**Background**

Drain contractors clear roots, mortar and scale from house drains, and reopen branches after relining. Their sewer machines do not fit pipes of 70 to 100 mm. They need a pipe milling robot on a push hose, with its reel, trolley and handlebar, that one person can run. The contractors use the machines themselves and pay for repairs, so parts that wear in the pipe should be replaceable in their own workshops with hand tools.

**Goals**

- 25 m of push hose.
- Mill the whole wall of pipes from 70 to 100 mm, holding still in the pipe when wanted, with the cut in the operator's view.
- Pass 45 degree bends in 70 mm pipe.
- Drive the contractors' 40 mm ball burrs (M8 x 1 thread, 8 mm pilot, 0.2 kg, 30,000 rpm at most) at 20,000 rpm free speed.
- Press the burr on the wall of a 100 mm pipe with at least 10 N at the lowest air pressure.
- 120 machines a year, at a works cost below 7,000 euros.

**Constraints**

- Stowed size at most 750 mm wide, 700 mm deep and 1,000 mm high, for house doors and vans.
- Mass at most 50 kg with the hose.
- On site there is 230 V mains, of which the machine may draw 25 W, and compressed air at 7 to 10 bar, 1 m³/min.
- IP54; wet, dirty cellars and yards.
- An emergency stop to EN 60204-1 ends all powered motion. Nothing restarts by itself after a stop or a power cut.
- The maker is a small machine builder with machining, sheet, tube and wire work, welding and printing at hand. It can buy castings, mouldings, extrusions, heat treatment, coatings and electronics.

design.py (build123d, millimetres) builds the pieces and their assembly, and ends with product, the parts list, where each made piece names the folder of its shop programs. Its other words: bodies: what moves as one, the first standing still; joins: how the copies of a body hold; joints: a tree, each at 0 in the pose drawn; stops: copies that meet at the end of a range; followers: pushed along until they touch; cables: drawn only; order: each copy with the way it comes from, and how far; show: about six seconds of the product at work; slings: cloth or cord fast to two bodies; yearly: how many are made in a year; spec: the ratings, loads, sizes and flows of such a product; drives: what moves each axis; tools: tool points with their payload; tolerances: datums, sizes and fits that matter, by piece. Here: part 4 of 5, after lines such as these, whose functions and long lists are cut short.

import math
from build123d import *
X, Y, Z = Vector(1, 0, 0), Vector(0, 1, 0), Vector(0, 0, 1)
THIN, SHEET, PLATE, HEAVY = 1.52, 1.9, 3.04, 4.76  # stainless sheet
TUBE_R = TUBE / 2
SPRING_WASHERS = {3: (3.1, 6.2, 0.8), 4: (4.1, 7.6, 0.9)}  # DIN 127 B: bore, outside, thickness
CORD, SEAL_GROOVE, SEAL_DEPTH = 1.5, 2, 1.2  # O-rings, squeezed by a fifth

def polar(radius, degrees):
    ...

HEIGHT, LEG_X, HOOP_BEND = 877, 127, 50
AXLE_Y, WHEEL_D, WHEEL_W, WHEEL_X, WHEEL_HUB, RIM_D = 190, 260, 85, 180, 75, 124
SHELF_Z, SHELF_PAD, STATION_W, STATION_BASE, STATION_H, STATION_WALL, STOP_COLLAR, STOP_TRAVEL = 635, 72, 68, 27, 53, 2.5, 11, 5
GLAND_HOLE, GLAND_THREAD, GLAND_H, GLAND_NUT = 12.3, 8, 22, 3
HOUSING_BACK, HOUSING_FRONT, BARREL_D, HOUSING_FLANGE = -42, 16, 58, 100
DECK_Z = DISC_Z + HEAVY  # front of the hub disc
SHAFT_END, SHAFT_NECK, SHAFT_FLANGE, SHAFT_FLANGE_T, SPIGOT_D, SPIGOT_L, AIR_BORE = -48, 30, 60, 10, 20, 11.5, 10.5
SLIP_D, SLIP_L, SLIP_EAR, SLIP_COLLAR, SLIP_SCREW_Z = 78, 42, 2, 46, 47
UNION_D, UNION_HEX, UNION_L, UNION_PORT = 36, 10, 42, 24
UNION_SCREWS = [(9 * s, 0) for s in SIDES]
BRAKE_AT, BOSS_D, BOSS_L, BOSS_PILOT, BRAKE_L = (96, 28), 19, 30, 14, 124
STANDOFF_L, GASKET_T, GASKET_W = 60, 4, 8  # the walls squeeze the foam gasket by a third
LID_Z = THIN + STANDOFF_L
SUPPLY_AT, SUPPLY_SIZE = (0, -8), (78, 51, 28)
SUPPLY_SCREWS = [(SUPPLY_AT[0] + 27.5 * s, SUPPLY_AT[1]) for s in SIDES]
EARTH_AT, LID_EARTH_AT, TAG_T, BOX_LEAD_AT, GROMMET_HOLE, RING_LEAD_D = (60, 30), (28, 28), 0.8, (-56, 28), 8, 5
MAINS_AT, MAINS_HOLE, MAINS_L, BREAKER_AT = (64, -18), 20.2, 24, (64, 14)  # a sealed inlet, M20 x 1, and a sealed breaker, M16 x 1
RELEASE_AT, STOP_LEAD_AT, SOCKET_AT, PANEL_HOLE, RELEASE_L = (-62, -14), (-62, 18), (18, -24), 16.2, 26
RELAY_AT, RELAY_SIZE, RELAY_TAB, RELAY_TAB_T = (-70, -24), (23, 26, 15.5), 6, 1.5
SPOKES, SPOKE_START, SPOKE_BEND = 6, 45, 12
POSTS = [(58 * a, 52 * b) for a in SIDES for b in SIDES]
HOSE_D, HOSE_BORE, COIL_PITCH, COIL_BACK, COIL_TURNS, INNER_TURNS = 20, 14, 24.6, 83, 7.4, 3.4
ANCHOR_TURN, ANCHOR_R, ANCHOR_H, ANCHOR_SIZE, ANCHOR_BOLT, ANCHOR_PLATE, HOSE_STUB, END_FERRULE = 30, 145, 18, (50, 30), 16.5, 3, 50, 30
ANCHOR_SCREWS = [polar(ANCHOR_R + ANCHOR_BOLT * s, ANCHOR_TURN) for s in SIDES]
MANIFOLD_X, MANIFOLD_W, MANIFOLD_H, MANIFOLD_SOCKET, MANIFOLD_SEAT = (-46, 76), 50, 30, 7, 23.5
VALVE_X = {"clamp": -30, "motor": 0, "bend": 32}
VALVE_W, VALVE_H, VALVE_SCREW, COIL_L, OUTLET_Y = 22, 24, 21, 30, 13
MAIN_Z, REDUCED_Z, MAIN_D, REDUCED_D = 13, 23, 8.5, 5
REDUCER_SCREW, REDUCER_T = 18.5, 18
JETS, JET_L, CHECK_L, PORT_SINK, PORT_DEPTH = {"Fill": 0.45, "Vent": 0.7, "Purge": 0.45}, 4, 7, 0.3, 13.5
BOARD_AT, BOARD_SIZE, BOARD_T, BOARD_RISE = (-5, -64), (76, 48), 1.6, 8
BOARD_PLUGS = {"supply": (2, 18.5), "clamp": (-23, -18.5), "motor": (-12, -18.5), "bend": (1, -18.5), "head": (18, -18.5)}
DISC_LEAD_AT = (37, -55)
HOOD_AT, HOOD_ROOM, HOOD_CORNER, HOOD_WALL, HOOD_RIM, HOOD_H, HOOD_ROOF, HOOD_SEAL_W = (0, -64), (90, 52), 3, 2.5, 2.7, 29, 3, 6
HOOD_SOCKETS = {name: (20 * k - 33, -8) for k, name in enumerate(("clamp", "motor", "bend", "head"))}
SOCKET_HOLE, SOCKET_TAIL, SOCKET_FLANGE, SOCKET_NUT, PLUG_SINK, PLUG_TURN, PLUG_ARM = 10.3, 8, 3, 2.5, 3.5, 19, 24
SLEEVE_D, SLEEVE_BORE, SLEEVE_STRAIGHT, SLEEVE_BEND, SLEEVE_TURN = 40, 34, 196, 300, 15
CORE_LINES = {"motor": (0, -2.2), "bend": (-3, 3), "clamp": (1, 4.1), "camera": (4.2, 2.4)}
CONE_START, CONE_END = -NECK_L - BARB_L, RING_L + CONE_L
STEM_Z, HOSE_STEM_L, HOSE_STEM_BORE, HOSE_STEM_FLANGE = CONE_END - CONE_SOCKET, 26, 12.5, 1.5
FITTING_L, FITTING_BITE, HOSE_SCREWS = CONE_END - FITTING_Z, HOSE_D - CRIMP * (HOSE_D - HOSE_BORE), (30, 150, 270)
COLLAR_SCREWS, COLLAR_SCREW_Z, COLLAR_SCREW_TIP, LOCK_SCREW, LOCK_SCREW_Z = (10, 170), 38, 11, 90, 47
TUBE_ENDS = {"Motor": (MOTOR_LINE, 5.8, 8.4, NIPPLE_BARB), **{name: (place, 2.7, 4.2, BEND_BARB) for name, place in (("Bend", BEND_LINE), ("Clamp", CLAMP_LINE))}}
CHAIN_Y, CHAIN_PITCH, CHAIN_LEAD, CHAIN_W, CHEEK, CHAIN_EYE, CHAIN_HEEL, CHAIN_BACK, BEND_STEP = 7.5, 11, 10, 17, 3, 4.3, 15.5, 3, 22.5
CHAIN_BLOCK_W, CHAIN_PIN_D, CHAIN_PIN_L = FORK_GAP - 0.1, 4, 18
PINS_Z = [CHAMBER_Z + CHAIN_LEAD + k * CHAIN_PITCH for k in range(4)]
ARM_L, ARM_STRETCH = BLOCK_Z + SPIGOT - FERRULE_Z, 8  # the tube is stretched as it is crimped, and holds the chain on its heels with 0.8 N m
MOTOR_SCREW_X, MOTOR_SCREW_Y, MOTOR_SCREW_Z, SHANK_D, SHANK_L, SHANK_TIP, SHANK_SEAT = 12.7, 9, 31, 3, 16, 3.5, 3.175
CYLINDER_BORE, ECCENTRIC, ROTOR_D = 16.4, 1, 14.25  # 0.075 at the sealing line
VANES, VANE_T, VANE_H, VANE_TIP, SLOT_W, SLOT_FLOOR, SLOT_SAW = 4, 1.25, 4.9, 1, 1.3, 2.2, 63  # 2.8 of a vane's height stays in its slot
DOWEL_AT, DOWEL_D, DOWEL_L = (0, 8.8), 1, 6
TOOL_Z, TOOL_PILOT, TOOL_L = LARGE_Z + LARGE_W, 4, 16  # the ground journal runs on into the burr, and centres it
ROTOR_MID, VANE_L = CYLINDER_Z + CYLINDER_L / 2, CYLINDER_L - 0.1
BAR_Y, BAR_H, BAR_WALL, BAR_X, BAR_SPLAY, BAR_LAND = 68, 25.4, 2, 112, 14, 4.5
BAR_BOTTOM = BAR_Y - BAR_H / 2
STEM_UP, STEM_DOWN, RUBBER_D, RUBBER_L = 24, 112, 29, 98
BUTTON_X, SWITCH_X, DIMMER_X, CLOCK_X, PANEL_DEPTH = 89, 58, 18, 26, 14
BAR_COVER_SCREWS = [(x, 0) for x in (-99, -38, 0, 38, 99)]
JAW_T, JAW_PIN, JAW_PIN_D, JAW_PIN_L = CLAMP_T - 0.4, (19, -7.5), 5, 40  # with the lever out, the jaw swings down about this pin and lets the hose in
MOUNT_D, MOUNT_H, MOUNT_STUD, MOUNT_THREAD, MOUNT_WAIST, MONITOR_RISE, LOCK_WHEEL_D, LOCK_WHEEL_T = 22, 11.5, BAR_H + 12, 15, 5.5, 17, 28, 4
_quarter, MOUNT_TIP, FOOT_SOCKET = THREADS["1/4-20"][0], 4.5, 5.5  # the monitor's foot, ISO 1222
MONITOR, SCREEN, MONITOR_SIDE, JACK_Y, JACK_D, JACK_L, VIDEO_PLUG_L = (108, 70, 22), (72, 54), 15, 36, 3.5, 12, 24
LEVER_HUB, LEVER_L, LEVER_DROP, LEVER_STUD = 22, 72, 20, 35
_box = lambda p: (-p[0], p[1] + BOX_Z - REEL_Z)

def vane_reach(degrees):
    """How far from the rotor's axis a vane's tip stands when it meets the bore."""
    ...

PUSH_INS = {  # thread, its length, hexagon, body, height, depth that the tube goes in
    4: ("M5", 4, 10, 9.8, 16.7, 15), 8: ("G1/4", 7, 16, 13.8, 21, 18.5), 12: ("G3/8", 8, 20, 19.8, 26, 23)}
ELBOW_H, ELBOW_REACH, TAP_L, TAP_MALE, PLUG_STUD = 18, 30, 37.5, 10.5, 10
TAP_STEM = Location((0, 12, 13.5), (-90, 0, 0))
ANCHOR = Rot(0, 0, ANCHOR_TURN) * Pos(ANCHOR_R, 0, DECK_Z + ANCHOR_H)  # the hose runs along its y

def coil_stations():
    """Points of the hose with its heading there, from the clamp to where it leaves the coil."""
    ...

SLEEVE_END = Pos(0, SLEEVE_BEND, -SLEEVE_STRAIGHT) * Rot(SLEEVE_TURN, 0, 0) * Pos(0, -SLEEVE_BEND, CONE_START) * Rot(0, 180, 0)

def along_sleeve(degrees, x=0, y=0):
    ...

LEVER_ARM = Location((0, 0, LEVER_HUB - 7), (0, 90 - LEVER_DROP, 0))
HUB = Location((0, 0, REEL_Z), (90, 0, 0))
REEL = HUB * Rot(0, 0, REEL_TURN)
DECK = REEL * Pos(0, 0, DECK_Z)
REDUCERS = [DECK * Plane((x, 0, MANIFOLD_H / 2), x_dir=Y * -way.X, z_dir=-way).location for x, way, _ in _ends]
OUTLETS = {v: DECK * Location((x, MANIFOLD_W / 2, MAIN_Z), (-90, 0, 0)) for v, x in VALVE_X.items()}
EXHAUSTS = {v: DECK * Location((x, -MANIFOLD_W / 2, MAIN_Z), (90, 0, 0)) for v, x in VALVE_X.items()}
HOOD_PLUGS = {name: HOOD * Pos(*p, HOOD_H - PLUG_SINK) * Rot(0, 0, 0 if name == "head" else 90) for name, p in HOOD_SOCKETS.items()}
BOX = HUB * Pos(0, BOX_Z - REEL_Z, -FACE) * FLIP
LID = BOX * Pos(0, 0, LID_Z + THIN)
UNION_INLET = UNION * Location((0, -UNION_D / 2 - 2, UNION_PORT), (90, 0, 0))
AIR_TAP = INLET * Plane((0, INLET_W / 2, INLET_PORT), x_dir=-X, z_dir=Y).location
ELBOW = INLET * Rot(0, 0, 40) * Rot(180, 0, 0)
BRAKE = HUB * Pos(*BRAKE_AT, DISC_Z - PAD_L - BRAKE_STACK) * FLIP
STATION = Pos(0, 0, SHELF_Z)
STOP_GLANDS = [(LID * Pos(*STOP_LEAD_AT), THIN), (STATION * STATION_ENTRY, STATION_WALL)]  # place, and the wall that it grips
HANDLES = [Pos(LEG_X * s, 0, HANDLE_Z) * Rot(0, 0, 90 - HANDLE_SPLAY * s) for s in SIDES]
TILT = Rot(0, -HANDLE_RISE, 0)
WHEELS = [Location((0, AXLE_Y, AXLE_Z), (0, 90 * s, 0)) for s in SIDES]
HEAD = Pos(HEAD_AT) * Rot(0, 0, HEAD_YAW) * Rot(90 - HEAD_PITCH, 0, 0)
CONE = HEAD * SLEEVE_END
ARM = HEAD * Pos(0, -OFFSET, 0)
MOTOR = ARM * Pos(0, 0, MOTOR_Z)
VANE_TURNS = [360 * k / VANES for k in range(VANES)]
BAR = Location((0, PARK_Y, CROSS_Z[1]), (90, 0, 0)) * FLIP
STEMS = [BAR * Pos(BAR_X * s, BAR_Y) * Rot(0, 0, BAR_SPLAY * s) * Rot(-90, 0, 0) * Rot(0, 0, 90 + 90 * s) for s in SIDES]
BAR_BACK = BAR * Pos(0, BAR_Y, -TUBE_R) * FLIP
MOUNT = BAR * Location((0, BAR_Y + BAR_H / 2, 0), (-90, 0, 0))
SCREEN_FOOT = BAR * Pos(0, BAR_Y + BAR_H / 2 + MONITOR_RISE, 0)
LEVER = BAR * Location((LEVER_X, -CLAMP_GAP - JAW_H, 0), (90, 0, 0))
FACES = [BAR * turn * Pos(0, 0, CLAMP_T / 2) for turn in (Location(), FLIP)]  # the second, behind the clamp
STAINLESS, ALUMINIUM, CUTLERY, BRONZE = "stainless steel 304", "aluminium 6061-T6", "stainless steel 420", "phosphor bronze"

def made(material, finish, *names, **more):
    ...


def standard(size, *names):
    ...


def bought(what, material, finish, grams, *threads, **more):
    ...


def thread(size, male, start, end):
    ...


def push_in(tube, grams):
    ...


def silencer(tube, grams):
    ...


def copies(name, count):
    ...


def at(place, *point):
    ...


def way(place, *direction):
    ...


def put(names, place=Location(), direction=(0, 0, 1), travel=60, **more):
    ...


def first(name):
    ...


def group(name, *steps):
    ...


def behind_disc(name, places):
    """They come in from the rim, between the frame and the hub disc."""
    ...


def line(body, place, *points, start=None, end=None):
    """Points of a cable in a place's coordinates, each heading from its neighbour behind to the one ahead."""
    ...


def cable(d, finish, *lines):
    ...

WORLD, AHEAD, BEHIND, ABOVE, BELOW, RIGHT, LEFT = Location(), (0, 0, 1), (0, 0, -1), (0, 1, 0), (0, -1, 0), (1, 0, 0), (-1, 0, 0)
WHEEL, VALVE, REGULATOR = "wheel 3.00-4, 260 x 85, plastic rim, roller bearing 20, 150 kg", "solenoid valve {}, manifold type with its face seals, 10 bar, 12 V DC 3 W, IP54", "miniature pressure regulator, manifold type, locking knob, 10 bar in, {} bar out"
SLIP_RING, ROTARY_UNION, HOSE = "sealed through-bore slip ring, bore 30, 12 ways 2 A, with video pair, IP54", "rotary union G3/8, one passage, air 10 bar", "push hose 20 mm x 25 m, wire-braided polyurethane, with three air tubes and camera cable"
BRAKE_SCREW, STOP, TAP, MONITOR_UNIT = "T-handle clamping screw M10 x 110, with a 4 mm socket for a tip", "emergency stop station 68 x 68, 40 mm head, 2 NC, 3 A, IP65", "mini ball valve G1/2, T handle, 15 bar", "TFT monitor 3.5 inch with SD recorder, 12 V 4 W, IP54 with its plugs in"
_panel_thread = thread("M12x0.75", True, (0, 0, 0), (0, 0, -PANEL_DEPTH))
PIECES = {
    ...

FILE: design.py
    **made(ALUMINIUM, "aluminium", "Clamp body", threads=[thread("M8", False, (0, BAR_BOTTOM, 0), (0, BAR_BOTTOM - 15, 0))]),
    **made("PA12", "light grey plastic", "Board hood"),
    **made("foam", "black rubber", "Lid gasket", "Hood gasket", "Bar gasket"),
    **made("FR4", "green", "Valve board"),
    **made("FR4", "white", "LED board"),
    # The screws of the hub, the cage and the head go in with medium thread lock, and pipe threads and jets with sealant.
    **standard("ISO4762 M3x12", "Hood screw"), **standard("ISO4762 M3x4", "Supply screw"), **standard("ISO4762 M3x6", "Board screw"), **standard("ISO4762 M3x30", "Valve screw"),
    **standard("ISO4762 M4x8", "Lid screw", "Stator screw", "Union screw", "Earth screw", "Arm screw", "Relay screw", "Stop screw"), **standard("ISO4762 M4x25", "Regulator screw"),
    **standard("ISO4032 M4", "Earth nut"), **standard("ISO7040 M6", "Hose clamp nut"), **standard("ISO4762 M5x12", "Cover screw"), **standard("ISO4762 M6x35", "Disc screw"),
    **standard("ISO4762 M6x55", "Hose clamp screw"), **standard("ISO4017 M8x16", "Hub bolt"), **standard("ISO10642 M5x12", "Face screw"),
    **standard("ISO7380 M3x6", "Bar cover screw"), **standard("ISO4026 M4x8", "Collar screw"),
    **standard("ISO4026 M4x6", "Hose screw", "Slip ring set screw"), **standard("ISO4026 M4x4", "Lock screw"), **standard("ISO7089 M20", "Wheel washer"),
    **standard(f"ISO2338 {DOWEL_D}x{DOWEL_L}", "Motor dowel"), **standard("ISO2338 4x12", "Clamp dowel"), **standard(f"ISO2338 {JAW_PIN_D}x{JAW_PIN_L}", "Jaw pin"), **standard("ISO4035 M10", "Brake nut"),
    "Chain pin": bought(f"hardened dowel pin {CHAIN_PIN_D} m6 x {CHAIN_PIN_L}, martensitic stainless steel, ISO 8734", CUTLERY, "ground steel", 1.7),
    **standard("BEARING 6005", "Hub bearing outer", "Hub bearing inner"), **standard("BEARING 688", "Large bearing outer", "Large bearing inner"),
    **standard("BEARING 624", "Small bearing outer", "Small bearing inner"),
    **{name: {"bought": f"ORING {bore}x{CORD}", "material": "rubber NBR"} for name, bore in (("Shaft O-ring", 17.5), ("Hose O-ring", 22.5), ("Motor O-ring", 24.5), ("Flange O-ring", 23.5))},
    "Pad O-ring": {"bought": "ORING 2.5x1", "material": "rubber NBR"},
    "Stop gland": {"bought": "GLAND M12", "material": "PA6", "finish": "grey plastic"},
    "Hood socket": bought("circular panel socket M8, 8 contacts, 30 V 1.5 A, IP67, front mount, with 100 mm wires", "brass", "nickel", 5,
                          thread("M10x0.75", True, (0, 0, 0), (0, 0, -SOCKET_TAIL)), thread("M8x1", False, (0, 0, SOCKET_FLANGE), (0, 0, -PLUG_SINK))),
    "Socket nut": bought("panel nut M10 x 0.75", "brass", "nickel", 1, thread("M10x0.75", False, (0, 0, 0), (0, 0, SOCKET_NUT))),
    "Hood plug": bought("circular cable plug M8, 8 pins, angled, keyed, 30 V 1.5 A, IP67", "PA6", "black plastic", 6, thread("M8x1", True, (0, 0, 0), (0, 0, 7))),
    "Gland nut": bought("gland lock nut M12 x 1.5", "brass", "nickel", 2, thread("M12x1.5", False, (0, 0, 0), (0, 0, GLAND_NUT))),
    "Motor screw": bought("precision shoulder screw 3 x 16, M2.5, hexagon socket", STAINLESS, "stainless steel", 1.2, thread("M2.5", True, (0, 0, -SHANK_L), (0, 0, -SHANK_L - SHANK_TIP))),
    **{name: bought("spring lock washer M{}, DIN 127 B, {} x {} x {}".format(d, *SPRING_WASHERS[d]), STAINLESS, "stainless steel", 0.15) for name, d in (("Supply washer", 3), ("Earth washer", 4))},
    "Bore circlip": bought("bore circlip DIN 472 47 x 1.75", "stainless spring steel 301", "steel", 6.5, flexible=True),
    "Shaft circlip": bought("shaft circlip DIN 471 25 x 1.2", "stainless spring steel 301", "steel", 1.8, flexible=True),
    "Rotor circlip": bought("shaft circlip DIN 471 4 x 0.4", "stainless spring steel 301", "steel", 0.04, flexible=True),
    "Brake spring": bought("stack of 10 disc springs DIN 2093 A, 8 x 4.2 x 0.4, in series, free length 6, 147 N at 5", "stainless spring steel 301", "steel", 1.1),
    "Rotor shim": bought("shim ring 4 x 5.5 x 0.2", STAINLESS, "steel", 0.02),
    "Wheel rim": bought(WHEEL, "PP", "#d2322d plastic", 380),
    "Wheel tyre": bought(WHEEL, "rubber", "black rubber", 1150),
    "Axle cap": bought("push-on axle cap 20 mm, with toothed spring washer", "PP", "#d2322d plastic", 20),
    "Hand grip": bought("sack truck grip with knuckle guard, for 22 mm tube", "TPE", "#f04e45 plastic", 95),
    "Brake screw": bought(BRAKE_SCREW, STAINLESS, "stainless steel", 95, thread("M10", True, (0, 0, 0), (0, 0, BRAKE_L - 14))),
    "Ball valve": bought(TAP, "brass", "brass", 95, thread("G1/2", True, (0, 0, 0), (0, 0, -TAP_MALE)), thread("G1/2", False, (0, 0, TAP_L), (0, 0, TAP_L - 11))),
    "Ball valve handle": bought(TAP, "aluminium", "black paint", 8),
    "Coupling plug": bought("air coupling plug DN10, G1/2", "brass", "brass", 55, thread("G1/2", True, (0, 0, 0), (0, 0, -PLUG_STUD))),
    "Inlet elbow": bought("push-in elbow G3/8, 12 mm tube, 10 bar", "brass", "nickel", 40, thread("G3/8", True, (0, 0, 0), (0, 0, -8))),
    "Union fitting": push_in(12, 45), "Motor fitting": push_in(8, 22), "Control fitting": push_in(4, 8),
    "Motor silencer": silencer(8, 9), "Control silencer": silencer(4, 3),
    **{f"{name} jet": bought(f"orifice set screw M5 x {JET_L}, bore {bore}", "brass", "brass", 0.4, thread("M5", True, (0, 0, 0), (0, 0, -JET_L))) for name, bore in JETS.items()},
    "Check valve": bought("screw-in check valve G1/8, air 10 bar, opens at 0.1 bar", "brass", "brass", 3, thread("G1/8", True, (0, 0, 0), (0, 0, -CHECK_L))),
    "Union stem": bought(ROTARY_UNION, STAINLESS, "stainless steel", 60, thread("G3/8", True, (0, 0, 0), (0, 0, -10))),
    "Union body": bought(ROTARY_UNION, "aluminium", "aluminium", 130, thread("G3/8", False, (0, -UNION_D / 2 - 2, UNION_PORT), (0, 8 - UNION_D / 2, UNION_PORT)),
                         *[thread("M4", False, (*p, UNION_L), (*p, UNION_L - 7)) for p in UNION_SCREWS]),
    "Slip ring stator": bought(SLIP_RING, "PA6-GF30", "black plastic", 260),
    "Slip ring rotor": bought(SLIP_RING, "aluminium", "aluminium", 170, thread("M4", False, (0, SLIP_COLLAR / 2, SLIP_SCREW_Z), (0, SHAFT_NECK / 2, SLIP_SCREW_Z))),
    # the bend valve's two coils are drawn as one block, with one lead of four cores
    **{f"{name} valve{part}": bought(VALVE.format(kind), material, finish, grams)
       for name, kind in (("Motor", "3/2, vented at rest, 1000 L/min"), ("Clamp", "3/2, vented at rest"), ("Bend", "2 x 2/2 on one outlet, fill shut and vent open at rest, two coils"))
       for part, material, finish, grams in (("", "aluminium", "aluminium", 65), (" coil", "PA6", "black plastic", 60))},
    **{f"{name} regulator{part}": bought(REGULATOR.format(bar), material, finish, grams) for name, bar in (("Clamp", "0.2 to 2"), ("Bend", "0.5 to 8.5"))
       for part, material, finish, grams in (("", "aluminium", "aluminium", 80), (" knob", "acetal (POM)", "#24468c plastic", 12))},
    "Push hose": bought(HOSE, "steel wire braid in polyurethane", "#17171b plastic", 17500),
    "Hose ferrule": bought(HOSE, STAINLESS, "stainless steel", 42),
    "Push hose end": bought("end of the push hose, 20 x 14, wire-braided polyurethane", "TPU", "#17171b plastic", 25),
    "Hose clamp": bought("pipe clamp half DIN 3015, 20 mm", "PP", "black plastic", 16),
    "Hose clamp plate": bought("cover plate DIN 3015, group 3", STAINLESS, "stainless steel", 32),
    "Head strap": bought("rubber-coated webbing strap 20 x 1.5 x 200, with cam buckle", "rubber EPDM", "black rubber", 15, flexible=True),
    "Hose insert": bought("tube support sleeve 6 x 4.5 x 10", STAINLESS, "stainless steel", 1),
    "Lead potting": bought("epoxy potting compound", "epoxy", "black plastic", 0.05),
    "Camera plug": bought("micro in-line plug and socket, 4 contacts, 4.8 mm", "PA6", "black plastic", 1),
    **{f"{name} tube end": bought(f"end of the push hose's air tube, polyurethane, {size}", "TPU", colour, grams)
       for name, size, colour, grams in (("Motor", "8 x 5.5", "black plastic", 0.4), ("Bend", "4 x 2.5", "white plastic", 0.1), ("Clamp", "4 x 2.5", "#3fae5c plastic", 0.1))},
    **{f"{name} tube clamp": bought(f"one-ear hose clamp, {size}", STAINLESS, "stainless steel", grams)
       for name, size, grams in (("Motor", "7.3 to 9 mm", 0.8), ("Bend", "3.7 to 4.7 mm", 0.2), ("Clamp", "3.7 to 4.7 mm", 0.2))},
    # The hoop cords let the bending tube lengthen and keep it from swelling; the wire helix does the same for the inner hose. Neither is drawn
    "Bending tube": bought(f"mandrel-built actuator hose 33 x 27, natural rubber 50 Shore A, aramid hoop cord, 10 bar, cut to {ARM_L - ARM_STRETCH}", "rubber NR", "#45464e rubber", 23, flexible=True),
    "Inner hose": bought("stretch air hose 8 x 5.5 with wire helix, 10 bar, cut to length", "rubber NBR", "#45464e rubber", 3, flexible=True),
    "Core hose": bought("wire-braided hose, 18 mm bore, cut to length", "rubber NBR", "black rubber", 150, flexible=True),
    "Clamping sleeve": bought("cord-reinforced inflatable packer sleeve 40 x 3, swells to 100, cut to length", "rubber NBR", "#70737f rubber", 140, flexible=True),
    "Burr": bought("ball burr 40 mm, brazed carbide grit, M8 x 1 with 8 mm pilot, balanced, 30,000 rpm at most", "steel", "#6e232b paint", 200, thread("M8x1", False, (0, 0, TOOL_PILOT + 1), (0, 0, TOOL_L + 3))),
    "Camera": bought("colour CMOS camera module 5 x 5 mm, composite video, 12 V 0.6 W", "PA6", "black plastic", 1),
    "Camera window": bought("sapphire window 3 x 1.5", "glass", "clear", 0.04),
    "Power supply": bought("enclosed power supply 12 V 25 W, 2.1 A, 100 to 240 V in", "aluminium", "aluminium", 170,
                           *[thread("M3", False, (x - SUPPLY_AT[0], 0, 0), (x - SUPPLY_AT[0], 0, 4)) for x, _ in SUPPLY_SCREWS]),
    "Mains inlet": bought("sealed mains inlet, 3 poles, 250 V 10 A, IP67, M20 panel mount with its gasket", "PA6 V0", "black plastic", 22, thread("M20x1", True, (0, 0, 0), (0, 0, -12))),
    "Inlet nut": bought("panel nut M20 x 1", "brass", "nickel", 4.5, thread("M20x1", False, (0, 0, 0), (0, 0, 3))),
    "Mains breaker": bought("sealed mains switch with thermal fuse (circuit breaker), 2 poles, 250 V 1 A, IP67, M16 panel mount with its boot", "PA6 V0", "black plastic", 18, thread("M16x1", True, (0, 0, 0), (0, 0, -10))),
    "Earth tag": bought("ring terminal M4", "copper", "tin", 0.5),
    "Emergency stop base": bought(STOP, "ABS", "grey plastic", 35),
    "Emergency stop": bought(STOP, "ABS", "yellow plastic", 75),
    "Emergency stop head": bought(STOP, "PA6", "red plastic", 20),
    "Release button": bought("panel push button 16 mm, momentary, flush, 3 A, IP65", "aluminium", "green paint", 12, thread("M16x1", True, (0, 0, 0), (0, 0, -15))),
    "Stop relay": bought("sealed relay with mounting tab and blades, 1 NO, 10 A, coil 12 V 0.5 W with diode", "PA6", "black plastic", 20),
    "Handlebar socket": bought("circular panel socket 16 mm, 9 pins, 5 A, IP67", "brass", "nickel", 12, thread("M16x1", True, (0, 0, 0), (0, 0, -12))),
    "Handlebar plug": bought("circular cable plug, push-pull, 9 contacts, 5 A, IP67", "brass", "nickel", 24),
    "Panel nut": bought("panel nut M16 x 1", "brass", "nickel", 2.5, thread("M16x1", False, (0, 0, 0), (0, 0, 3))),
    "Box standoff": bought("hexagon standoff M4 x 60, male-female", STAINLESS, "stainless steel", 19, thread("M4", True, (0, 0, 0), (0, 0, -6)), thread("M4", False, (0, 0, STANDOFF_L), (0, 0, STANDOFF_L - 9))),
    "Board standoff": bought(f"hexagon standoff M3 x {BOARD_RISE}, male-female", STAINLESS, "stainless steel", 2, thread("M3", True, (0, 0, 0), (0, 0, -4.5)), thread("M3", False, (0, 0, BOARD_RISE), (0, 0, BOARD_RISE - 7))),
    "Box grommet": bought("rubber grommet for an 8 mm hole, 8 x 5, 1.5 mm panel", "rubber", "black rubber", 0.5, flexible=True),
    "Disc bush": bought("push-in rubber cable bush for an 8 mm hole in 5 mm plate, 5 mm cable", "rubber EPDM", "black rubber", 0.6),
    **{name: bought("sealed push button M12, momentary, 2 A, short body, front mounting", STAINLESS, "stainless steel", 8, _panel_thread) for name in ("Motor button", "Bend button")},
    **{name: bought(f"sealed push switch M12, {action}, 2 A, short body, front mounting", "PA6", "black plastic", 5, _panel_thread) for name, action in (("Clamp switch", "latching"), ("Vent button", "momentary, normally closed"))},
    "Dimmer": bought("sealed knob potentiometer 1k, M12, front mounting", "aluminium", "dark grey paint", 8, _panel_thread),
    "Lead gland": bought("tube end cable gland, bonded, 4 mm cable", "brass", "nickel", 18),
    "Cord grip": bought("cord grip bush for 19 mm tube, 5 mm cable, bonded", "PA6", "black plastic", 5),
    "Rubber grip": bought("rubber handlebar grip, 22 mm bore", "rubber EPDM", "black rubber", 35),
    "Monitor": bought(MONITOR_UNIT, "ABS", "#2d323c plastic", 170, thread("1/4-20", False, (0, 0, 0), (0, FOOT_SOCKET, 0))),
    "Screen": bought(MONITOR_UNIT, "glass", "black plastic", 10),
    "Video plug": bought("metal jack plug 3.5 mm, video", "brass", "nickel", 7),
    "Power plug": bought("DC plug 3.5 x 1.35, 2 A", "PA6", "black plastic", 2),
    "Lock wheel": bought(f"knurled lock wheel 1/4-20, {LOCK_WHEEL_D} x {LOCK_WHEEL_T}", "aluminium", "black paint", 6, thread("1/4-20", False, (0, 0, 0), (0, 0, LOCK_WHEEL_T))),
    "Clamp lever": bought("tension lever M6 x 35, arm 80 with M5 end", STAINLESS, "stainless steel", 50, thread("M6", True, (0, 0, 0), (0, 0, -LEVER_STUD)),
                          thread("M5", True, at(LEVER_ARM, 0, 0, LEVER_L), at(LEVER_ARM, 0, 0, LEVER_L + 8))),
    "Lever knob": bought("ball knob DIN 319 C20, M5, black", "bakelite", "black plastic", 5.5, thread("M5", False, (0, 0, 0), (0, 0, 9.1))),
}

BODIES = {
    "trolley": ["Hoop-1"],
    "left wheel": ["Wheel rim-1", "Wheel tyre-1"],
    "right wheel": ["Wheel rim-2", "Wheel tyre-2"],
    "brake": ["Brake screw-1", "Brake pad-1", "Brake spring-1", "Pad O-ring-1", *copies("Brake nut", 2)],
    "tap": ["Ball valve handle-1"],
    "stop": ["Emergency stop head-1"],
    "clamp knob": ["Clamp regulator knob-1"],
    "bend knob": ["Bend regulator knob-1"],
    "handlebar": ["Crossbar-1", "Motor button-1", "Clamp switch-1", "Vent button-1", "Bend button-1", "Dimmer-1", "Clamp body-1", "Clamp dowel-1", "Monitor post-1", "Monitor-1", "Screen-1",
                  "Lock wheel-1", "Video plug-1", "Power plug-1", "Cord grip-1", "Bar gasket-1", "Bar cover-1", *copies("Bar cover screw", len(BAR_COVER_SCREWS)),
                  "Clamp jaw-1", "Jaw pin-1", *copies("Face screw", 4), *[c for name in ("Grip tube", "Rubber grip", "Lead gland", "Face plate") for c in copies(name, 2)]],
    "lever": ["Clamp lever-1", "Lever knob-1"],
    "reel": ["Hub shaft-1", "Shaft circlip-1", "Shaft O-ring-1", "Slip ring rotor-1", "Slip ring set screw-1", "Union stem-1", "Hub disc-1", "Front ring-1", "Inner ring-1", "Rear ring-1", "Head strap-1", "Disc bush-1",
             "Manifold-1", "Clamp regulator-1", "Bend regulator-1", "Hose clamp plate-1", "Motor fitting-1", "Valve board-1", "Hub cover-1", "Push hose-1", "Hose ferrule-1",
             "Motor silencer-1", "Check valve-1", *[f"{name} jet-1" for name in JETS], "Hood gasket-1", "Board hood-1", *[f"{name} valve{part}-1" for name in ("Motor", "Clamp", "Bend") for part in ("", " coil")],
             *[c for name, count in (("Hub bearing inner", 2), ("Spoke", SPOKES), ("Disc screw", 4), ("Valve screw", 6), ("Hose clamp nut", 2), ("Regulator screw", 4),
                                     ("Control fitting", 2), ("Board standoff", 4), ("Board screw", 4), ("Cover post", 4), ("Cover screw", 4), ("Hose clamp", 2), ("Hose clamp screw", 2),
                                     ("Control silencer", 2), ("Hood screw", 4), ("Hood socket", 4), ("Socket nut", 4), ("Hood plug", 4))
               for c in copies(name, count)]],
    "head": ["Rear cone-1", "Collar-1", "Core hose-1", "Clamping sleeve-1", *copies("Core ferrule", 2), *copies("Sleeve ring", 2), *copies("Collar screw", 2), "Lock screw-1",
             "Hose fitting-1", "Hose O-ring-1", *copies("Hose screw", 3), "Camera plug-1", *[f"{name} nipple-1" for name in TUBE_ENDS], "Hose insert-1", "Lead potting-1",
             "Push hose end-1", "Hose stem-1", *[f"{name} tube {part}-1" for name in TUBE_ENDS for part in ("end", "clamp")],
             "Rear flange-1", *copies("Flange O-ring", 2), "Tube ferrule-1", "Chain pin-1"],
    "rear block": ["Chain block-1"],
    "middle link": ["Link plate-1", "Link plate-2", "Chain pin-2", "Chain pin-3", "Bending tube-1", "Inner hose-1"],
    "front block": ["Chain block-2"],
    "nose": ["Camera block-1", "Chain pin-4", "Tube ferrule-2", "Camera-1", "LED board-1", "Window mask-1", *copies("Camera window", 3),
             *copies("Motor screw", 2), "Motor housing-1", "Bearing cap-1",
             "Hose insert-2", "Lead potting-2", "Motor O-ring-1", "Rear plate-1", "Motor cylinder-1", "Venting ring-1", *copies("Motor dowel", 2), "Nose cap-1", "Small bearing outer-1", "Large bearing outer-1"],
    "spindle": ["Rotor-1", "Small bearing inner-1", "Large bearing inner-1", "Rotor shim-1", "Rotor circlip-1", "Rotor spacer-1", "Burr-1"],
    **{f"vane {k + 1}": [f"Vane-{k + 1}"] for k in range(VANES)},
}

JOINS = [
    # TIG welds of the trolley, the cage, the cover and the handlebar
    *[[f"{name}-{k}", other.format(k), "weld"] for k in (1, 2) for name, others in (
        ("Cross tube", ("Hoop-1", "Hub plate-1")), ("Handle tube", ("Hoop-1",)), ("Handle strap", ("Hoop-1", "Handle tube-{}")), ("Foot plate", ("Hoop-1", "Foot tube-1")),
        ("Axle bracket", ("Hoop-1", "Axle-1")), ("Wheel guard", ("Hoop-1",)), ("Grip tube", ("Crossbar-1",))) for other in others],
    ["Hub plate-1", "Hoop-1", "weld"], ["Stop shelf-1", "Hoop-1", "weld"], ["Brake boss-1", "Hub plate-1", "weld"], ["Parking peg-1", "Cross tube-2", "weld"], ["Inlet block-1", "Cross tube-1", "weld"],
    *[[c, other, "weld"] for c in copies("Spoke", SPOKES) for other in ("Hub disc-1", "Front ring-1", "Inner ring-1", "Rear ring-1")],
    *[[c, "Hub cover-1", "weld"] for c in copies("Cover post", 4)],
    ["Chain pin-1", "Rear flange-1", "press"], ["Chain pin-4", "Camera block-1", "press"], *[[f"Chain pin-{k}", c, "press"] for k in (2, 3) for c in copies("Link plate", 2)],
    *[[f"{name}-{k}", other.format(k), "press"] for k in (1, 2) for name, other in (
        ("Axle cap", "Axle-1"), ("Hand grip", "Handle tube-{}"), ("Rubber grip", "Grip tube-{}"),
        ("Hub bearing outer", "Hub housing-1"), ("Hub bearing inner", "Hub shaft-1"))],
    ["Small bearing outer-1", "Rear plate-1", "press"], ["Small bearing inner-1", "Rotor-1", "press"], ["Large bearing outer-1", "Nose cap-1", "press"], ["Large bearing inner-1", "Rotor-1", "press"],
    ["Handlebar plug-1", "Handlebar socket-1", "press"],  # it is held by its own push-pull latch
    *[[c, "Monitor-1", "press"] for c in ("Video plug-1", "Power plug-1")],  # each is held by its jack's spring
    ["Lid gasket-1", "Box lid-1", "glue"], ["Hood gasket-1", "Hub disc-1", "glue"], ["Bar gasket-1", "Bar cover-1", "glue"], *[[c, "Inner hose-1", "press"] for c in copies("Hose insert", 2)],
    *[[f"{ring}-{k + 1}", hose, "crimp"] for k in range(2) for ring, hose in (("Core ferrule", "Core hose-1"), ("Sleeve ring", "Clamping sleeve-1"))],
    *[[hose, mandrel, "crimp"] for hose in ("Core hose-1", "Clamping sleeve-1") for mandrel in ("Collar-1", "Rear cone-1")],
    *[[c, "Bending tube-1", "crimp"] for c in ("Tube ferrule-1", "Tube ferrule-2", "Rear flange-1", "Camera block-1")],
    *[[c, "Push hose end-1", "crimp"] for c in ("Hose fitting-1", "Hose stem-1")],
    *[join for name in TUBE_ENDS for join in ([f"{name} tube end-1", f"{name} nipple-1", "press"], [f"{name} tube clamp-1", f"{name} tube end-1", "clamp"])],
    # potted with epoxy; nipples, dowels, the bearing's cap and the jaw's pin sit in retaining compound
    *[[c, "Rear flange-1", "glue"] for c in ("Motor nipple-1", "Bend nipple-1", "Clamp nipple-1", "Lead potting-1")], ["Lead potting-2", "Camera block-1", "glue"],
    *[["Jaw pin-1", c, "glue"] for c in copies("Face plate", 2)],
    *[["Inner hose-1", c, "glue"] for c in ("Rear flange-1", "Camera block-1")],
    ["Camera-1", "LED board-1", "glue"], ["LED board-1", "Camera block-1", "glue"], ["Window mask-1", "Camera block-1", "glue"],
    *[[c, "Window mask-1", "glue"] for c in copies("Camera window", 3)], ["Bearing cap-1", "Rear plate-1", "glue"], ["Cord grip-1", "Grip tube-1", "glue"],
    *[[c, "Motor cylinder-1", "glue"] for c in copies("Motor dowel", 2)], ["Clamp dowel-1", "Clamp body-1", "glue"], *[[f"{name} jet-1", "Manifold-1", "glue"] for name in JETS],
    *[[f"Lead gland-{k}", f"Grip tube-{k}", "glue"] for k in (1, 2)],
    *[["Push hose-1", c, "clamp"] for c in copies("Hose clamp", 2)],
    ["Head strap-1", "Inner ring-1", "press"],  # it is wound tight, and its buckle keeps it so
]

CHAIN = ["head", "rear block", "middle link", "front block", "nose"]
BENDS = [f"bend {k + 1}" for k in range(len(PINS_Z))]
SHOULDERS = [["Rear flange-1", "Chain block-1"], ["Chain block-1", "Link plate-1"], ["Link plate-1", "Chain block-2"], ["Chain block-2", "Camera block-1"]]
FEED_WAY = (Vector(at(MOTOR, 0, 0, TOOL_Z)) - Vector(at(CONE, 0, 0, CONE_END))).normalized()
JOINTS = [
    {"name": "brake", "type": "screw", "on": "trolley", "moves": "brake", "at": at(BRAKE, 0, 0, 0), "axis": way(BRAKE, *AHEAD), "pitch": 1.5, "range": [0, 55 * 360], "comes_out": True},
    {"name": "reel", "type": "hinge", "on": "trolley", "moves": "reel", "at": at(HUB, 0, 0, 0), "axis": way(HUB, *AHEAD), "holds_by": ["Brake pad-1", "Hub disc-1"], "after": {"brake": 360}},
    {"name": "hose", "type": "turn-slide", "on": "trolley", "moves": "head", "at": at(CONE, 0, 0, CONE_END), "axis": list(FEED_WAY),
     "range": {"slide": [-300, 24700], "turn": [-180, 180]}, "slack": True, "holds_by": "hand"},
    # one air chamber turns the chain's four pins alike, 90 degrees in all
    *[{"name": name, "type": "hinge", "on": a, "moves": b, "at": at(ARM, 0, CHAIN_Y, z), "axis": way(ARM, *LEFT), "range": [0, BEND_STEP]} for name, a, b, z in zip(BENDS, CHAIN, CHAIN[1:], PINS_Z)],
    {"name": "spindle", "type": "hinge", "on": "nose", "moves": "spindle", "at": at(MOTOR, 0, 0, ROTOR_MID), "axis": way(MOTOR, *AHEAD)},
    *[{"name": f"vane {k + 1}", "type": "slide", "on": "spindle", "moves": f"vane {k + 1}", "at": at(MOTOR, *polar(ROTOR_D / 2, a), ROTOR_MID), "axis": way(MOTOR, *polar(1, a), 0),
       "range": [round(SLOT_FLOOR + VANE_H - vane_reach(a), 2), round(CYLINDER_BORE / 2 + ECCENTRIC - vane_reach(a), 2)], "holds_by": "load"} for k, a in enumerate(VANE_TURNS)],
    *[{"name": name, "type": "hinge", "on": "trolley", "moves": name, "at": at(place, 0, 0, WHEEL_X), "axis": RIGHT} for name, place in zip(("left wheel", "right wheel"), WHEELS)],
    # Half a turn of the lever frees the handlebar from its peg. At work the lever is screwed right out, the jaw swings open on its pin,
    # and the handlebar is clamped on the hose in the same way; here the jaw stays shut
    {"name": "handlebar", "type": "slide", "on": "trolley", "moves": "handlebar", "at": at(BAR, 0, 0, 0), "axis": way(BAR, *AHEAD), "range": [0, 60], "comes_out": True,
     "holds_by": ["Clamp jaw-1", "Parking peg-1"], "after": {"lever": 180}},
    {"name": "lever", "type": "screw", "on": "handlebar", "moves": "lever", "at": at(LEVER, 0, 0, 0), "axis": way(LEVER, *AHEAD), "pitch": 1, "range": [0, 180], "holds_by": ["Clamp lever-1", "Clamp jaw-1"]},
    {"name": "tap", "type": "hinge", "on": "trolley", "moves": "tap", "at": at(AIR_TAP * TAP_STEM, 0, 0, 10), "axis": way(AIR_TAP * TAP_STEM, *BEHIND), "range": [0, 90],
     "holds_by": ["Ball valve handle-1", "Ball valve-1"]},
    {"name": "stop", "type": "slide", "on": "trolley", "moves": "stop", "at": at(STATION, 0, 0, STATION_H + STOP_COLLAR), "axis": BEHIND, "range": [0, STOP_TRAVEL], "holds_by": ["Emergency stop head-1", "Emergency stop-1"]},
    *[{"name": f"{name.lower()} knob", "type": "hinge", "on": "reel", "moves": f"{name.lower()} knob", "at": at(place, 0, 0, REDUCER_T + 28), "axis": way(place, *AHEAD),
       "holds_by": [f"{name} regulator knob-1", f"{name} regulator-1"]} for name, place in zip(("Clamp", "Bend"), REDUCERS)],
]

ORDER = [
    first("Hub plate-1"), put("Brake boss-1", HUB), put("Cross tube-1", WORLD, BEHIND), put("Cross tube-2"),
    group("hoop", first("Hoop-1"), put("Stop shelf-1", WORLD, BEHIND, 660)), put("@hoop", travel=600),
    *[step for k, place in enumerate(HANDLES, 1) for step in (put(f"Handle tube-{k}", place, RIGHT), put(f"Handle strap-{k}", place, (1, 0, 1)))],
    put(copies("Foot plate", 2), HUB), put("Foot tube-1", HUB), put(copies("Axle bracket", 2), HUB, BEHIND), put("Axle-1", WORLD, RIGHT, 480),
    put("Wheel guard-1", WORLD, LEFT), put("Wheel guard-2", WORLD, RIGHT), put("Parking peg-1", HUB, BEHIND), put("Inlet block-1", WORLD, BEHIND),
    *[put(names, place, AHEAD, 110) for k, place in enumerate(WHEELS, 1) for names in (f"Wheel washer-{k}", [f"Wheel rim-{k}", f"Wheel tyre-{k}"], f"Axle cap-{k}")],
    *[put(f"Hand grip-{k}", place * TILT, RIGHT, 170) for k, place in enumerate(HANDLES, 1)],
    put(["Ball valve-1", "Ball valve handle-1"], AIR_TAP), put("Coupling plug-1", AIR_TAP), put("Inlet elbow-1", ELBOW),
    group("supply", first("Supply box-1"), put("Box grommet-1", BOX, travel=70), put("Power supply-1", BOX, travel=70), put(copies("Supply washer", 2), BOX, BEHIND), put(copies("Supply screw", 2), BOX, BEHIND)),
    put("@supply", BOX), put(copies("Box standoff", 4), BOX, travel=70), *[put(f"Earth {name}-1", BOX, travel=70) for name in ("tag", "washer", "screw")],
    put("Stop relay-1", BOX, travel=70), put("Relay screw-1", BOX, travel=70),
    group("lid", first("Box lid-1"), put("Lid gasket-1", BOX, BEHIND), put(["Mains inlet-1", "Mains breaker-1"], BOX), put(["Release button-1", "Stop gland-1", "Handlebar socket-1"], BOX),
          put(["Inlet nut-1", "Gland nut-1", *copies("Panel nut", 3)], BOX, BEHIND), put("Earth screw-2", BOX), *[put(name, BOX, BEHIND) for name in ("Earth tag-2", "Earth washer-2", "Earth nut-1")]),
    put("@lid", BOX), put(copies("Lid screw", 4), BOX),
    group("stop", first("Emergency stop base-1"), put("Stop gland-2", WORLD, RIGHT, 15), put("Gland nut-2", path=[[-12, 0, 0], [0, 0, 40]])),
    put("@stop", travel=40), put(copies("Stop screw", 2), travel=40), put(["Emergency stop-1", "Emergency stop head-1"], travel=40),
    group("hub", first("Hub housing-1"), put("Bore circlip-1", HUB, BEHIND), put("Bore circlip-2", HUB),
          put(["Hub bearing outer-1", "Hub bearing inner-1"], HUB, BEHIND), put(["Hub bearing outer-2", "Hub bearing inner-2"], HUB),
          put(["Slip ring stator-1", "Slip ring rotor-1"], HUB), put(copies("Stator screw", 2), HUB), put("Hub shaft-1", HUB, travel=130), put("Shaft circlip-1", HUB, BEHIND),
          put("Slip ring set screw-1", REEL, ABOVE, 20)),
    put("@hub", HUB), put(copies("Hub bolt", 4), HUB, BEHIND), put(["Union stem-1", "Union body-1"], HUB, BEHIND), put("Union fitting-1", UNION_INLET, travel=12),
    put("Torque arm-1", HUB, BEHIND, 110), put(copies("Arm screw", 2), HUB, BEHIND), put(copies("Union screw", 2), HUB, BEHIND),
    group("cage", first("Hub disc-1"), *[put(f"Spoke-{k + 1}", REEL * Rot(0, 0, SPOKE_START + 360 * k / SPOKES), RIGHT, 30) for k in range(SPOKES)],
          put("Front ring-1", HUB), put("Inner ring-1", HUB), put("Rear ring-1", HUB, BEHIND), put("Disc bush-1", HUB)),
    group("valves", first("Manifold-1"), put(["Fill jet-1", "Vent jet-1", "Check valve-1"], HUB, travel=15), put("Purge jet-1", OUTLETS["motor"], travel=25),
          *[put(name, OUTLETS[v]) for name, v in (("Motor fitting-1", "motor"), ("Control fitting-1", "clamp"), ("Control fitting-2", "bend"))],
          put(["Motor silencer-1", *copies("Control silencer", 2)], EXHAUSTS["motor"]),
          *[step for k, (name, place) in enumerate(zip(("Clamp", "Bend"), REDUCERS))
            for step in (put([f"{name} regulator-1", f"{name} regulator knob-1"], place), put(copies("Regulator screw", 4)[2 * k:2 * k + 2], place))]),
    put("@cage", HUB), put("Shaft O-ring-1", HUB), put("@valves", HUB, travel=220, path=[way(DECK, 0, 0, 120)]), put(copies("Disc screw", 4), HUB),
    put(copies("Board standoff", 4), HUB), put("Valve board-1", HUB), put(copies("Board screw", 4), HUB), put("Hood gasket-1", HUB),
    *[put([f"{name} valve-1", f"{name} valve coil-1"], HUB) for name in ("Motor", "Clamp", "Bend")], put(copies("Valve screw", 6), HUB),
    # The slip ring's lead gets its plug's housing once it is through the disc, and the sockets' wires are plugged on the board as the hood goes on.
    group("hood", first("Board hood-1"), put(copies("Hood socket", 4), HUB), put(copies("Socket nut", 4), HUB, BEHIND)), put("@hood", HUB), put(copies("Hood screw", 4), HUB),
    put("Hose clamp-1", HUB), {"put": ["Push hose-1", "Hose ferrule-1"], "in_place": "wound"}, put("Hose clamp-2", HUB, path=[way(REEL * ANCHOR, *move) for move in ((0, 0, 20), (40, 0, 0), (0, 0, 200))]),
    put("Hose clamp plate-1", HUB, path=[way(REEL * ANCHOR, *move) for move in ((0, 0, 20), (40, 0, 0), (0, 0, 200))]), put(copies("Hose clamp screw", 2), HUB, travel=220), *behind_disc("Hose clamp nut", ANCHOR_SCREWS),
    put(copies("Hood plug", 4), HUB, travel=20), group("cover", first("Hub cover-1"), put(copies("Cover post", 4), HUB, BEHIND)),
    put("@cover", HUB, travel=220), *behind_disc("Cover screw", POSTS),
    {"put": ["Head strap-1"], "in_place": "wound"},
    group("pad", first("Brake pad-1"), put("Brake spring-1", BRAKE, travel=20), put("Pad O-ring-1", BRAKE, travel=10)),
    group("brake", first("Brake screw-1"), put("Brake nut-2", BRAKE, BEHIND, 90), put("Brake nut-1", BRAKE, BEHIND, 90), put("@pad", BRAKE, BEHIND, 15)), put("@brake", BRAKE, travel=90),
    group("cartridge", first("Rotor-1"), *[put(f"Vane-{k + 1}", MOTOR, (*polar(1, a), 0), 10) for k, a in enumerate(VANE_TURNS)],
          put("Motor cylinder-1", MOTOR, BEHIND, 40), put("Motor dowel-1", MOTOR, BEHIND, 15), put("Motor dowel-2", MOTOR, travel=15), put("Rear plate-1", MOTOR, BEHIND, 15),
          put("Rotor shim-1", MOTOR, BEHIND, 15), put(["Small bearing outer-1", "Small bearing inner-1"], MOTOR, BEHIND, 15), put("Rotor circlip-1", MOTOR, BEHIND, 15), put("Bearing cap-1", MOTOR, BEHIND, 15),
          put("Rotor spacer-1", MOTOR), put("Venting ring-1", MOTOR)),
    group("motor", first("Motor housing-1"), put("@cartridge", MOTOR), put("Nose cap-1", MOTOR), put(["Large bearing outer-1", "Large bearing inner-1"], MOTOR)),
    group("eye", first("LED board-1"), put("Camera-1", ARM, BEHIND, 15)), group("window", first("Window mask-1"), put(copies("Camera window", 3), ARM, travel=10)),
    group("arm", first("Rear flange-1"), put("Chain block-1", ARM, travel=20), put("Chain pin-1", ARM, LEFT, 25),
          put(copies("Link plate", 2), ARM, travel=20), put("Chain pin-2", ARM, LEFT, 25), put("Chain block-2", ARM, travel=20), put("Chain pin-3", ARM, LEFT, 25),
          put("Inner hose-1", ARM, travel=80), put("Camera block-1", ARM, travel=40), put("Chain pin-4", ARM, LEFT, 25),
          put("Hose insert-1", ARM, BEHIND), put("Hose insert-2", ARM), put([f"{name} nipple-1" for name in TUBE_ENDS], ARM, BEHIND, 20), {"put": copies("Lead potting", 2), "in_place": "poured"},
          put("Bending tube-1", ARM, BEHIND, 110), put("Tube ferrule-2", ARM, BEHIND, 110), put("Tube ferrule-1", ARM, BEHIND), *[put(f"Flange O-ring-{k}", ARM, BEHIND, 25) for k in (2, 1)],
          put("@eye", ARM, travel=25), put("@window", ARM, travel=15), put("Motor O-ring-1", ARM, travel=30), put("@motor", ARM, travel=30), put(copies("Motor screw", 2), ARM, ABOVE, 35), put("Burr-1", ARM, travel=25),
          *[put([f"{name} tube {part}-1" for name in TUBE_ENDS], ARM, BEHIND, 15) for part in ("end", "clamp")]),
    group("hose end", first("Push hose end-1"), put("Hose fitting-1", CONE, BEHIND, 45), put("Hose stem-1", CONE, BEHIND, 30)),
    group("collar", first("Collar-1"), put("Sleeve ring-1", HEAD, BEHIND)),
    # Both core ferrules are crimped while they lie bare. The sleeve is then stretched over the rear cone and pushed under the collar's ring, and both rings are crimped.
    # The lines lie loose in the push hose. With that laid out straight, they are drawn 130 mm out of the collar to be joined, and drawn back into their loops in the hub.
    group("head", first("Core hose-1"), put("Camera plug-1", HEAD, travel=70), put("Core ferrule-1", HEAD, travel=30), put("@collar", HEAD), put("Core ferrule-2", CONE, travel=30), put("Rear cone-1", CONE),
          {"put": ["Clamping sleeve-1"], "in_place": "threaded"}, put("Sleeve ring-2", CONE, travel=50),
          put("Hose O-ring-1", CONE, travel=45), put("@hose end", CONE, travel=45), *[put(f"Hose screw-{k}", CONE, (*polar(1, a), 0), 15) for k, a in enumerate(HOSE_SCREWS, 1)],
          put("@arm", HEAD), *[put(name, ARM, (*polar(1, a), 0), 15) for name, a in zip([*copies("Collar screw", 2), "Lock screw-1"], [*COLLAR_SCREWS, LOCK_SCREW])]),
    put("@head", CONE, BEHIND),

    group("handlebar", first("Crossbar-1"), *[put(f"Grip tube-{k}", place, LEFT, 30) for k, place in enumerate(STEMS, 1)],
          put("Cord grip-1", STEMS[0], BEHIND, 20), *[step for k, place in enumerate(STEMS, 1) for step in (put(f"Rubber grip-{k}", place, BEHIND, 110), put(f"Lead gland-{k}", place))],
          put(["Motor button-1", "Clamp switch-1", "Vent button-1", "Bend button-1", "Dimmer-1"], BAR, travel=20), put("Clamp dowel-1", BAR, BELOW, 20), put("Clamp body-1", BAR, BELOW, 20),
          put("Monitor post-1", MOUNT), put("Lock wheel-1", MOUNT), put(["Monitor-1", "Screen-1"], MOUNT), put("Video plug-1", BAR, LEFT, 15), put("Power plug-1", BAR, RIGHT, 15),
          put("Bar gasket-1", BAR_BACK), put("Bar cover-1", BAR_BACK), put(copies("Bar cover screw", len(BAR_COVER_SCREWS)), BAR_BACK),
          *[step for k, place in enumerate(FACES) for step in (put(f"Face plate-{k + 1}", place), put(copies("Face screw", 4)[2 * k:2 * k + 2], place))],
          put("Clamp jaw-1", BAR, BELOW), put("Jaw pin-1", BAR), put("Clamp lever-1", BAR, BELOW), put("Lever knob-1", LEVER * LEVER_ARM, travel=15)),
    put("@handlebar", BAR), put("Handlebar plug-1", BOX, travel=15),
]

# Rails. Mains, 100 to 240 V and under 1 A: inlet and two-pole breaker to the supply; earth to its own screw, and on to the supply, its 0 V and the lid.
# 12 V, 2.1 A from the supply: straight to monitor, camera and LEDs (0.5 A); through both contacts of the stop button, and the stop relay, to the valves (4 coils of 0.25 A).
# The relay feeds its own coil. After a stop or a power cut it stays out, and the valves stay dead, until the release button bridges its contact.
# Handlebar lead, a 2.5 m spiral of 8 cores: 12 V, 0 V, motor, clamp, bend, hold, dimmer, video. The slip ring takes these, and the valve rail from the socket's ninth pin, to J1 of the valve board.
# At the spiral lead's end, in the crossbar, its cores are spliced to the leads of the controls and to the monitor's two: video by the left grip tube, 12 V and 0 V (0.33 A) by the right one.
# Valve board: Q6 to Q9, driven by Q1 to Q4, switch the live side of the clamp, motor and bend coils, which return to the earthed 0 V; a lead that touches metal blows the fuse, and starts nothing.
# Q5 dims the LEDs after the dimmer's wiper; the camera lead runs through the hose. The hood's sockets: 1 clamp, 2 motor, 3 bend, 4 hold, 5 12 V, 6 lamp, 7 video, 8 0 V.
# The burr runs only while its button is held, whatever the sleeve does: with the sleeve set the arm plunges it, and with the sleeve slack the hose feeds it and sweeps it round.
# Current keeps the arm's vent shut, and the vent button breaks it.
# After a stop, a fault or a power cut all three valves vent: the motor's tube in about a second, then the arm, which straightens, and the large sleeve last.
# Air, 7 to 10 bar, filtered at the compressor and free of oil: ball valve, 12 mm tube, union, shaft, manifold; 8 mm tube to the motor, green 4 mm to the sleeve, white 4 mm to the bending arm.
# While the ball valve is open, 15 litres a minute purge the idle motor.
# The tubes and the camera lead are drawn where they leave the two ends of the push hose, and not along its 25 m
_exit, _heading = coil_stations()[-1]
_out = ANCHOR * Pos(0, -HOSE_STUB, -DECK_Z)
_board = lambda plug, z=0: (BOARD_AT[0] + BOARD_PLUGS[plug][0], BOARD_AT[1] + BOARD_PLUGS[plug][1], BOARD_RISE + BOARD_T + z)
_tail = lambda name: (HOOD_AT[0] + HOOD_SOCKETS[name][0], HOOD_AT[1] + HOOD_SOCKETS[name][1], HOOD_H - SOCKET_TAIL)
_valve_top = MANIFOLD_H + VALVE_H


def hub_loop(dx, dz, height, radius, *rest):
    """From the hose's end round the left of the hub, at that height over the disc."""
    out = [at(_out, dx, y, dz) for y in (0, -14)]
    return [*out, (*polar(radius + 58, -15), 22 + dz), (*polar(radius + 38, -42), height - 8), (*polar(radius + 1, -75), height), (*polar(radius, -110), height), *rest]


def outlet(valve, tube):
    return [(VALVE_X[valve], MANIFOLD_W / 2 + y, MAIN_Z) for y in (PUSH_INS[tube][4] + 3, PUSH_INS[tube][4] - PUSH_INS[tube][5])]


def through_core(name, to):
    """From the hose's end in the rear cone to that z of the head."""
    x, y = CORE_LINES[name]
    return line("head", HEAD, at(SLEEVE_END, -x, y, STEM_Z), *[along_sleeve(SLEEVE_TURN * k / 2, x, y) for k in (2, 1, 0)], (x, y, to), end=AHEAD)


def spiral(place, d, pitch, turns):
    """A retractile lead, wound about that place's z."""
    heading = lambda k: Vector(*polar(math.pi * d, 90 * k + 90), pitch).normalized()
    return [["trolley", at(place, *polar(d / 2, 90 * k), pitch * k / 4), way(place, *heading(k))] for k in range(4 * turns + 1)]


_lid = LID_Z + THIN
_socket = lambda x, y: (SOCKET_AT[0] + x, SOCKET_AT[1] + y, _lid - 12)
_earth = (EARTH_AT[0] - 12, EARTH_AT[1], THIN + TAG_T)
_stop_lead = lambda x: (STOP_LEAD_AT[0] + x, STOP_LEAD_AT[1], _lid - GLAND_THREAD)
_release = lambda x: (RELEASE_AT[0] + x, RELEASE_AT[1], _lid - RELEASE_L)
_relay = lambda x, z: (RELAY_AT[0] + x, RELAY_AT[1] + RELAY_TAB + RELAY_SIZE[1], THIN + z)
CABLES = [
    cable(HOSE_D, "#17171b plastic", line("reel", REEL, _exit, end=_heading),
          line("trolley", WORLD, (215, -240, 600), (130, -262, 675), (-19, -268, 712), (-150, -268, 665), (-218, -276, 560), (-246, -310, 474), (-277, -385, 414), (-317, -515, 401), (-358, -660, 409), (-404, -830, 428),
               start=(-0.55, -0.15, 0.82)),
          line("head", CONE, (0, 0, CONE_END + 25), (0, 0, CONE_END))),
    cable(12, "black plastic", line("trolley", ELBOW, (ELBOW_REACH - 23, 0, ELBOW_H), (ELBOW_REACH + 5, 0, ELBOW_H)), line("trolley", WORLD, (42, 72, 238), (28, 90, 300), (4, 84, 355), start=(0.2, 0.6, 0.75)),
          line("trolley", UNION_INLET, (0, 0, 30), (0, 0, 3))),
    cable(8, "black plastic", line("reel", DECK, *hub_loop(-2.5, 0, 38, 101, (*polar(101, -145), 38), (-101, 0, 38), (*polar(101, 145), 34), (-52, 87, 24), (-16, 82, 15), *outlet("motor", 8)))),
    cable(4, "#3fae5c plastic", line("reel", DECK, *hub_loop(3.5, 2.5, 56, 104, (*polar(104, -145), 56), (-104, 0, 54), (*polar(100, 145), 48), (-55, 76, 38), (-34, 68, 22), *outlet("clamp", 4)))),
    cable(4, "white plastic", line("reel", DECK, *hub_loop(3.5, -2.5, 47, 104, (*polar(104, -145), 47), (-104, 0, 46), (*polar(104, 145), 42), (-42, 95, 36), (5, 98, 26), (29, 72, 15), *outlet("bend", 4)))),
    cable(3.5, "black plastic", line("reel", DECK, *hub_loop(0, 5, 64, 101)[:4], (78, -82, 50)), line("reel", HOOD_PLUGS["head"], (PLUG_ARM, 0, PLUG_TURN), end=LEFT)),
    *[cable(3.5, "black plastic", line("reel", DECK, *[(x, y, _valve_top + z) for y, z in ((MANIFOLD_W / 2 + COIL_L - 6, -1), (36, 11), (-16, 9))], start=AHEAD, end=(0, -1, -0.2)),
            line("reel", HOOD_PLUGS[v], (PLUG_ARM, 0, PLUG_TURN), end=LEFT)) for v, x in VALVE_X.items()],
    cable(RING_LEAD_D, "grey plastic", line("reel", DECK, *[(*polar(r, -56), HOUSING_FRONT + SLIP_SCREW_Z - DECK_Z) for r in (SLIP_COLLAR / 2, 50)], (*DISC_LEAD_AT, -HEAVY), (*DISC_LEAD_AT, 6), start=(*polar(1, -56), 0), end=AHEAD)),
    # under the hood the jackets end, and the cores lie flat to their plugs
    cable(1.2, "grey plastic", line("reel", DECK, (*DISC_LEAD_AT, 6), (*DISC_LEAD_AT, 16), (28, -52, 23.5), (4, -46, 23.5), _board("supply", 7), _board("supply"), start=AHEAD, end=BEHIND)),
    *[cable(1.2, "black plastic", line("reel", DECK, _tail(name), _board(name), start=BEHIND, end=BEHIND)) for name in HOOD_SOCKETS],
    cable(RING_LEAD_D, "grey plastic", line("trolley", HUB, (*polar(SLIP_D / 2, -50), 36), (*polar(64, -50), 35), (*_box(BOX_LEAD_AT), 12), (*_box(BOX_LEAD_AT), -12), start=(*polar(1, -50), 0), end=BEHIND),
          line("trolley", BOX, (-42, 24, 34), (-16, 0, 42), (8, -19, 42), _socket(0, 0), end=AHEAD)),
    *[cable(2, colour, line("trolley", BOX, (MAINS_AT[0] + x, MAINS_AT[1] + 3, _lid - MAINS_L), (MAINS_AT[0] + x, 0, 26), (BREAKER_AT[0] + x, BREAKER_AT[1] - 3, _lid - MAINS_L), start=BEHIND, end=AHEAD))
      for colour, x in (("brown plastic", 4), ("blue plastic", -4))],
    *[cable(2, colour, line("trolley", BOX, (BREAKER_AT[0] + x, BREAKER_AT[1] + 3, _lid - MAINS_L), (46, SUPPLY_AT[1] + y + 4, 26), (32, SUPPLY_AT[1] + y, 14), start=BEHIND, end=BEHIND))
      for colour, x, y in (("brown plastic", 4, 15), ("blue plastic", -4, 7.5))],
    cable(2, "green plastic", line("trolley", BOX, (MAINS_AT[0], MAINS_AT[1] - 4, _lid - MAINS_L), (58, 0, 14), _earth, start=BEHIND, end=BEHIND)),
    cable(2, "green plastic", line("trolley", BOX, (32, SUPPLY_AT[1], 14), (34, SUPPLY_AT[1] - 7.5, 24), (32, SUPPLY_AT[1] - 15, 14), start=AHEAD, end=BEHIND)),
    cable(2, "green plastic", line("trolley", BOX, _earth, (46, 14, 18), (40, -5, 24), (32, SUPPLY_AT[1], 14), start=AHEAD, end=BEHIND)),
    cable(2, "green plastic", line("trolley", BOX, _earth, (34, 36, 18), (2, 34, 36), (LID_EARTH_AT[0] - 12, LID_EARTH_AT[1], LID_Z - TAG_T), start=AHEAD, end=AHEAD)),
    # the stop button's lead is tied down the back of the right upright
    cable(RING_LEAD_D, "grey plastic", line("trolley", STOP_GLANDS[1][0], (0, 0, -GLAND_THREAD - 4), (0, 0, GLAND_H)),
          line("trolley", WORLD, (100, 22, SHELF_Z + 9), (120, 26, SHELF_Z - 22), end=(0.4, 0, -1)),
          line("trolley", WORLD, *[(LEG_X, TUBE_R + RING_LEAD_D / 2 + 0.3, z) for z in (SHELF_Z - 75, 450)], start=BEHIND, end=BEHIND),
          line("trolley", WORLD, (122, 45, 400), (104, 95, 382), (80, 118, 371)),
          line("trolley", STOP_GLANDS[0][0], (0, 0, GLAND_H + 8), (0, 0, -GLAND_THREAD), start=BEHIND)),
    cable(2, "red plastic", line("trolley", BOX, (32, SUPPLY_AT[1] - 7.5, 14), (26, -14, 33), (-30, -10, 35), (-52, 10, 38), _stop_lead(1), start=AHEAD, end=AHEAD)),
    cable(2, "orange plastic", line("trolley", BOX, _stop_lead(-1), (-74, 22, 22), _relay(-7, 11), start=BEHIND, end=BELOW)),
    cable(2, "orange plastic", line("trolley", BOX, _relay(-7, 11), (-82, 16, 20), (-78, 2, 26), (-70, -10, 25), _release(-4), start=ABOVE, end=AHEAD)),
    cable(2, "yellow plastic", line("trolley", BOX, _release(4), (-56, -6, 24), (-57, 15, 22), _relay(0, 11), start=BEHIND, end=BELOW)),
    cable(2, "yellow plastic", line("trolley", BOX, _relay(0, 11), (-68, 21, 9), _relay(0, 4), start=ABOVE, end=BELOW)),
    cable(2, "yellow plastic", line("trolley", BOX, _relay(0, 11), (-62, 20, 15), (-48, 6, 20), (-45, -18, 32), (-4, -30, 37), _socket(-4, -3), start=ABOVE, end=AHEAD)),
    cable(2, "black plastic", line("trolley", BOX, _relay(7, 4), (-54, 16, 7), (-45, 2, 8), (-44, -28, 10), (-28, -39, 12), (14, -39, 16), (29, -32, 26), (32, SUPPLY_AT[1] - 15, 14), start=ABOVE, end=BEHIND)),
    cable(2, "red plastic", line("trolley", BOX, (32, SUPPLY_AT[1] - 7.5, 14), (31, -16, 36), _socket(4, 3), start=AHEAD, end=AHEAD)),
    cable(2, "black plastic", line("trolley", BOX, (32, SUPPLY_AT[1] - 15, 14), (30, -26, 36), _socket(3, -4), start=AHEAD, end=AHEAD)),
    cable(5, "black plastic", line("trolley", LID, (*SOCKET_AT, 39), (*SOCKET_AT, 48)), line("trolley", WORLD, (-20, 140, 355), end=(0, 0.5, 1)),
          spiral(Plane((-12, 135, 408), x_dir=Y, z_dir=X).location, 30, 5.5, 22), line("trolley", WORLD, (140, 180, 428), end=(0.4, 0.7, 0.6)),
          line("handlebar", STEMS[0], (0, 0, -STEM_DOWN - 12), (0, 0, -STEM_DOWN + 10), (-3, 0, -24), (-1, 0, -7), (TUBE_R - 1, 0, 0), (TUBE_R + 3, 0, 0))),
    *[cable(3, "black plastic", line("handlebar", BAR, (TUBE_R + 2 - BAR_X, BAR_Y + 1.6 * (k - 2), 2.5 * (-1) ** k - 1), end=(1, 0.2 * (k - 2), -1)),  # three cores to the dimmer, two to each button and switch
            line("handlebar", BAR, *[(u, BAR_Y + 3.4 * (k - 2), -6.5) for u in sorted({-BUTTON_X - 4, x - 4})], start=RIGHT, end=RIGHT), line("handlebar", BAR, (x, BAR_Y, TUBE_R - PANEL_DEPTH), end=AHEAD))
      for k, x in ((2, -BUTTON_X), (1, -SWITCH_X), (3, DIMMER_X), (0, SWITCH_X), (4, BUTTON_X))],
    cable(3.5, "black plastic", line("handlebar", STEMS[0], (6, 0, 0), (0, 0, STEM_UP - 10), (0, 0, STEM_UP + 20), start=LEFT),
          line("handlebar", SCREEN_FOOT, (-118, 28, 0), (-134, 38, 0), (-122, 48, 0), (-98, JACK_Y, 0), (-MONITOR[0] / 2 - VIDEO_PLUG_L, JACK_Y, 0), end=RIGHT)),
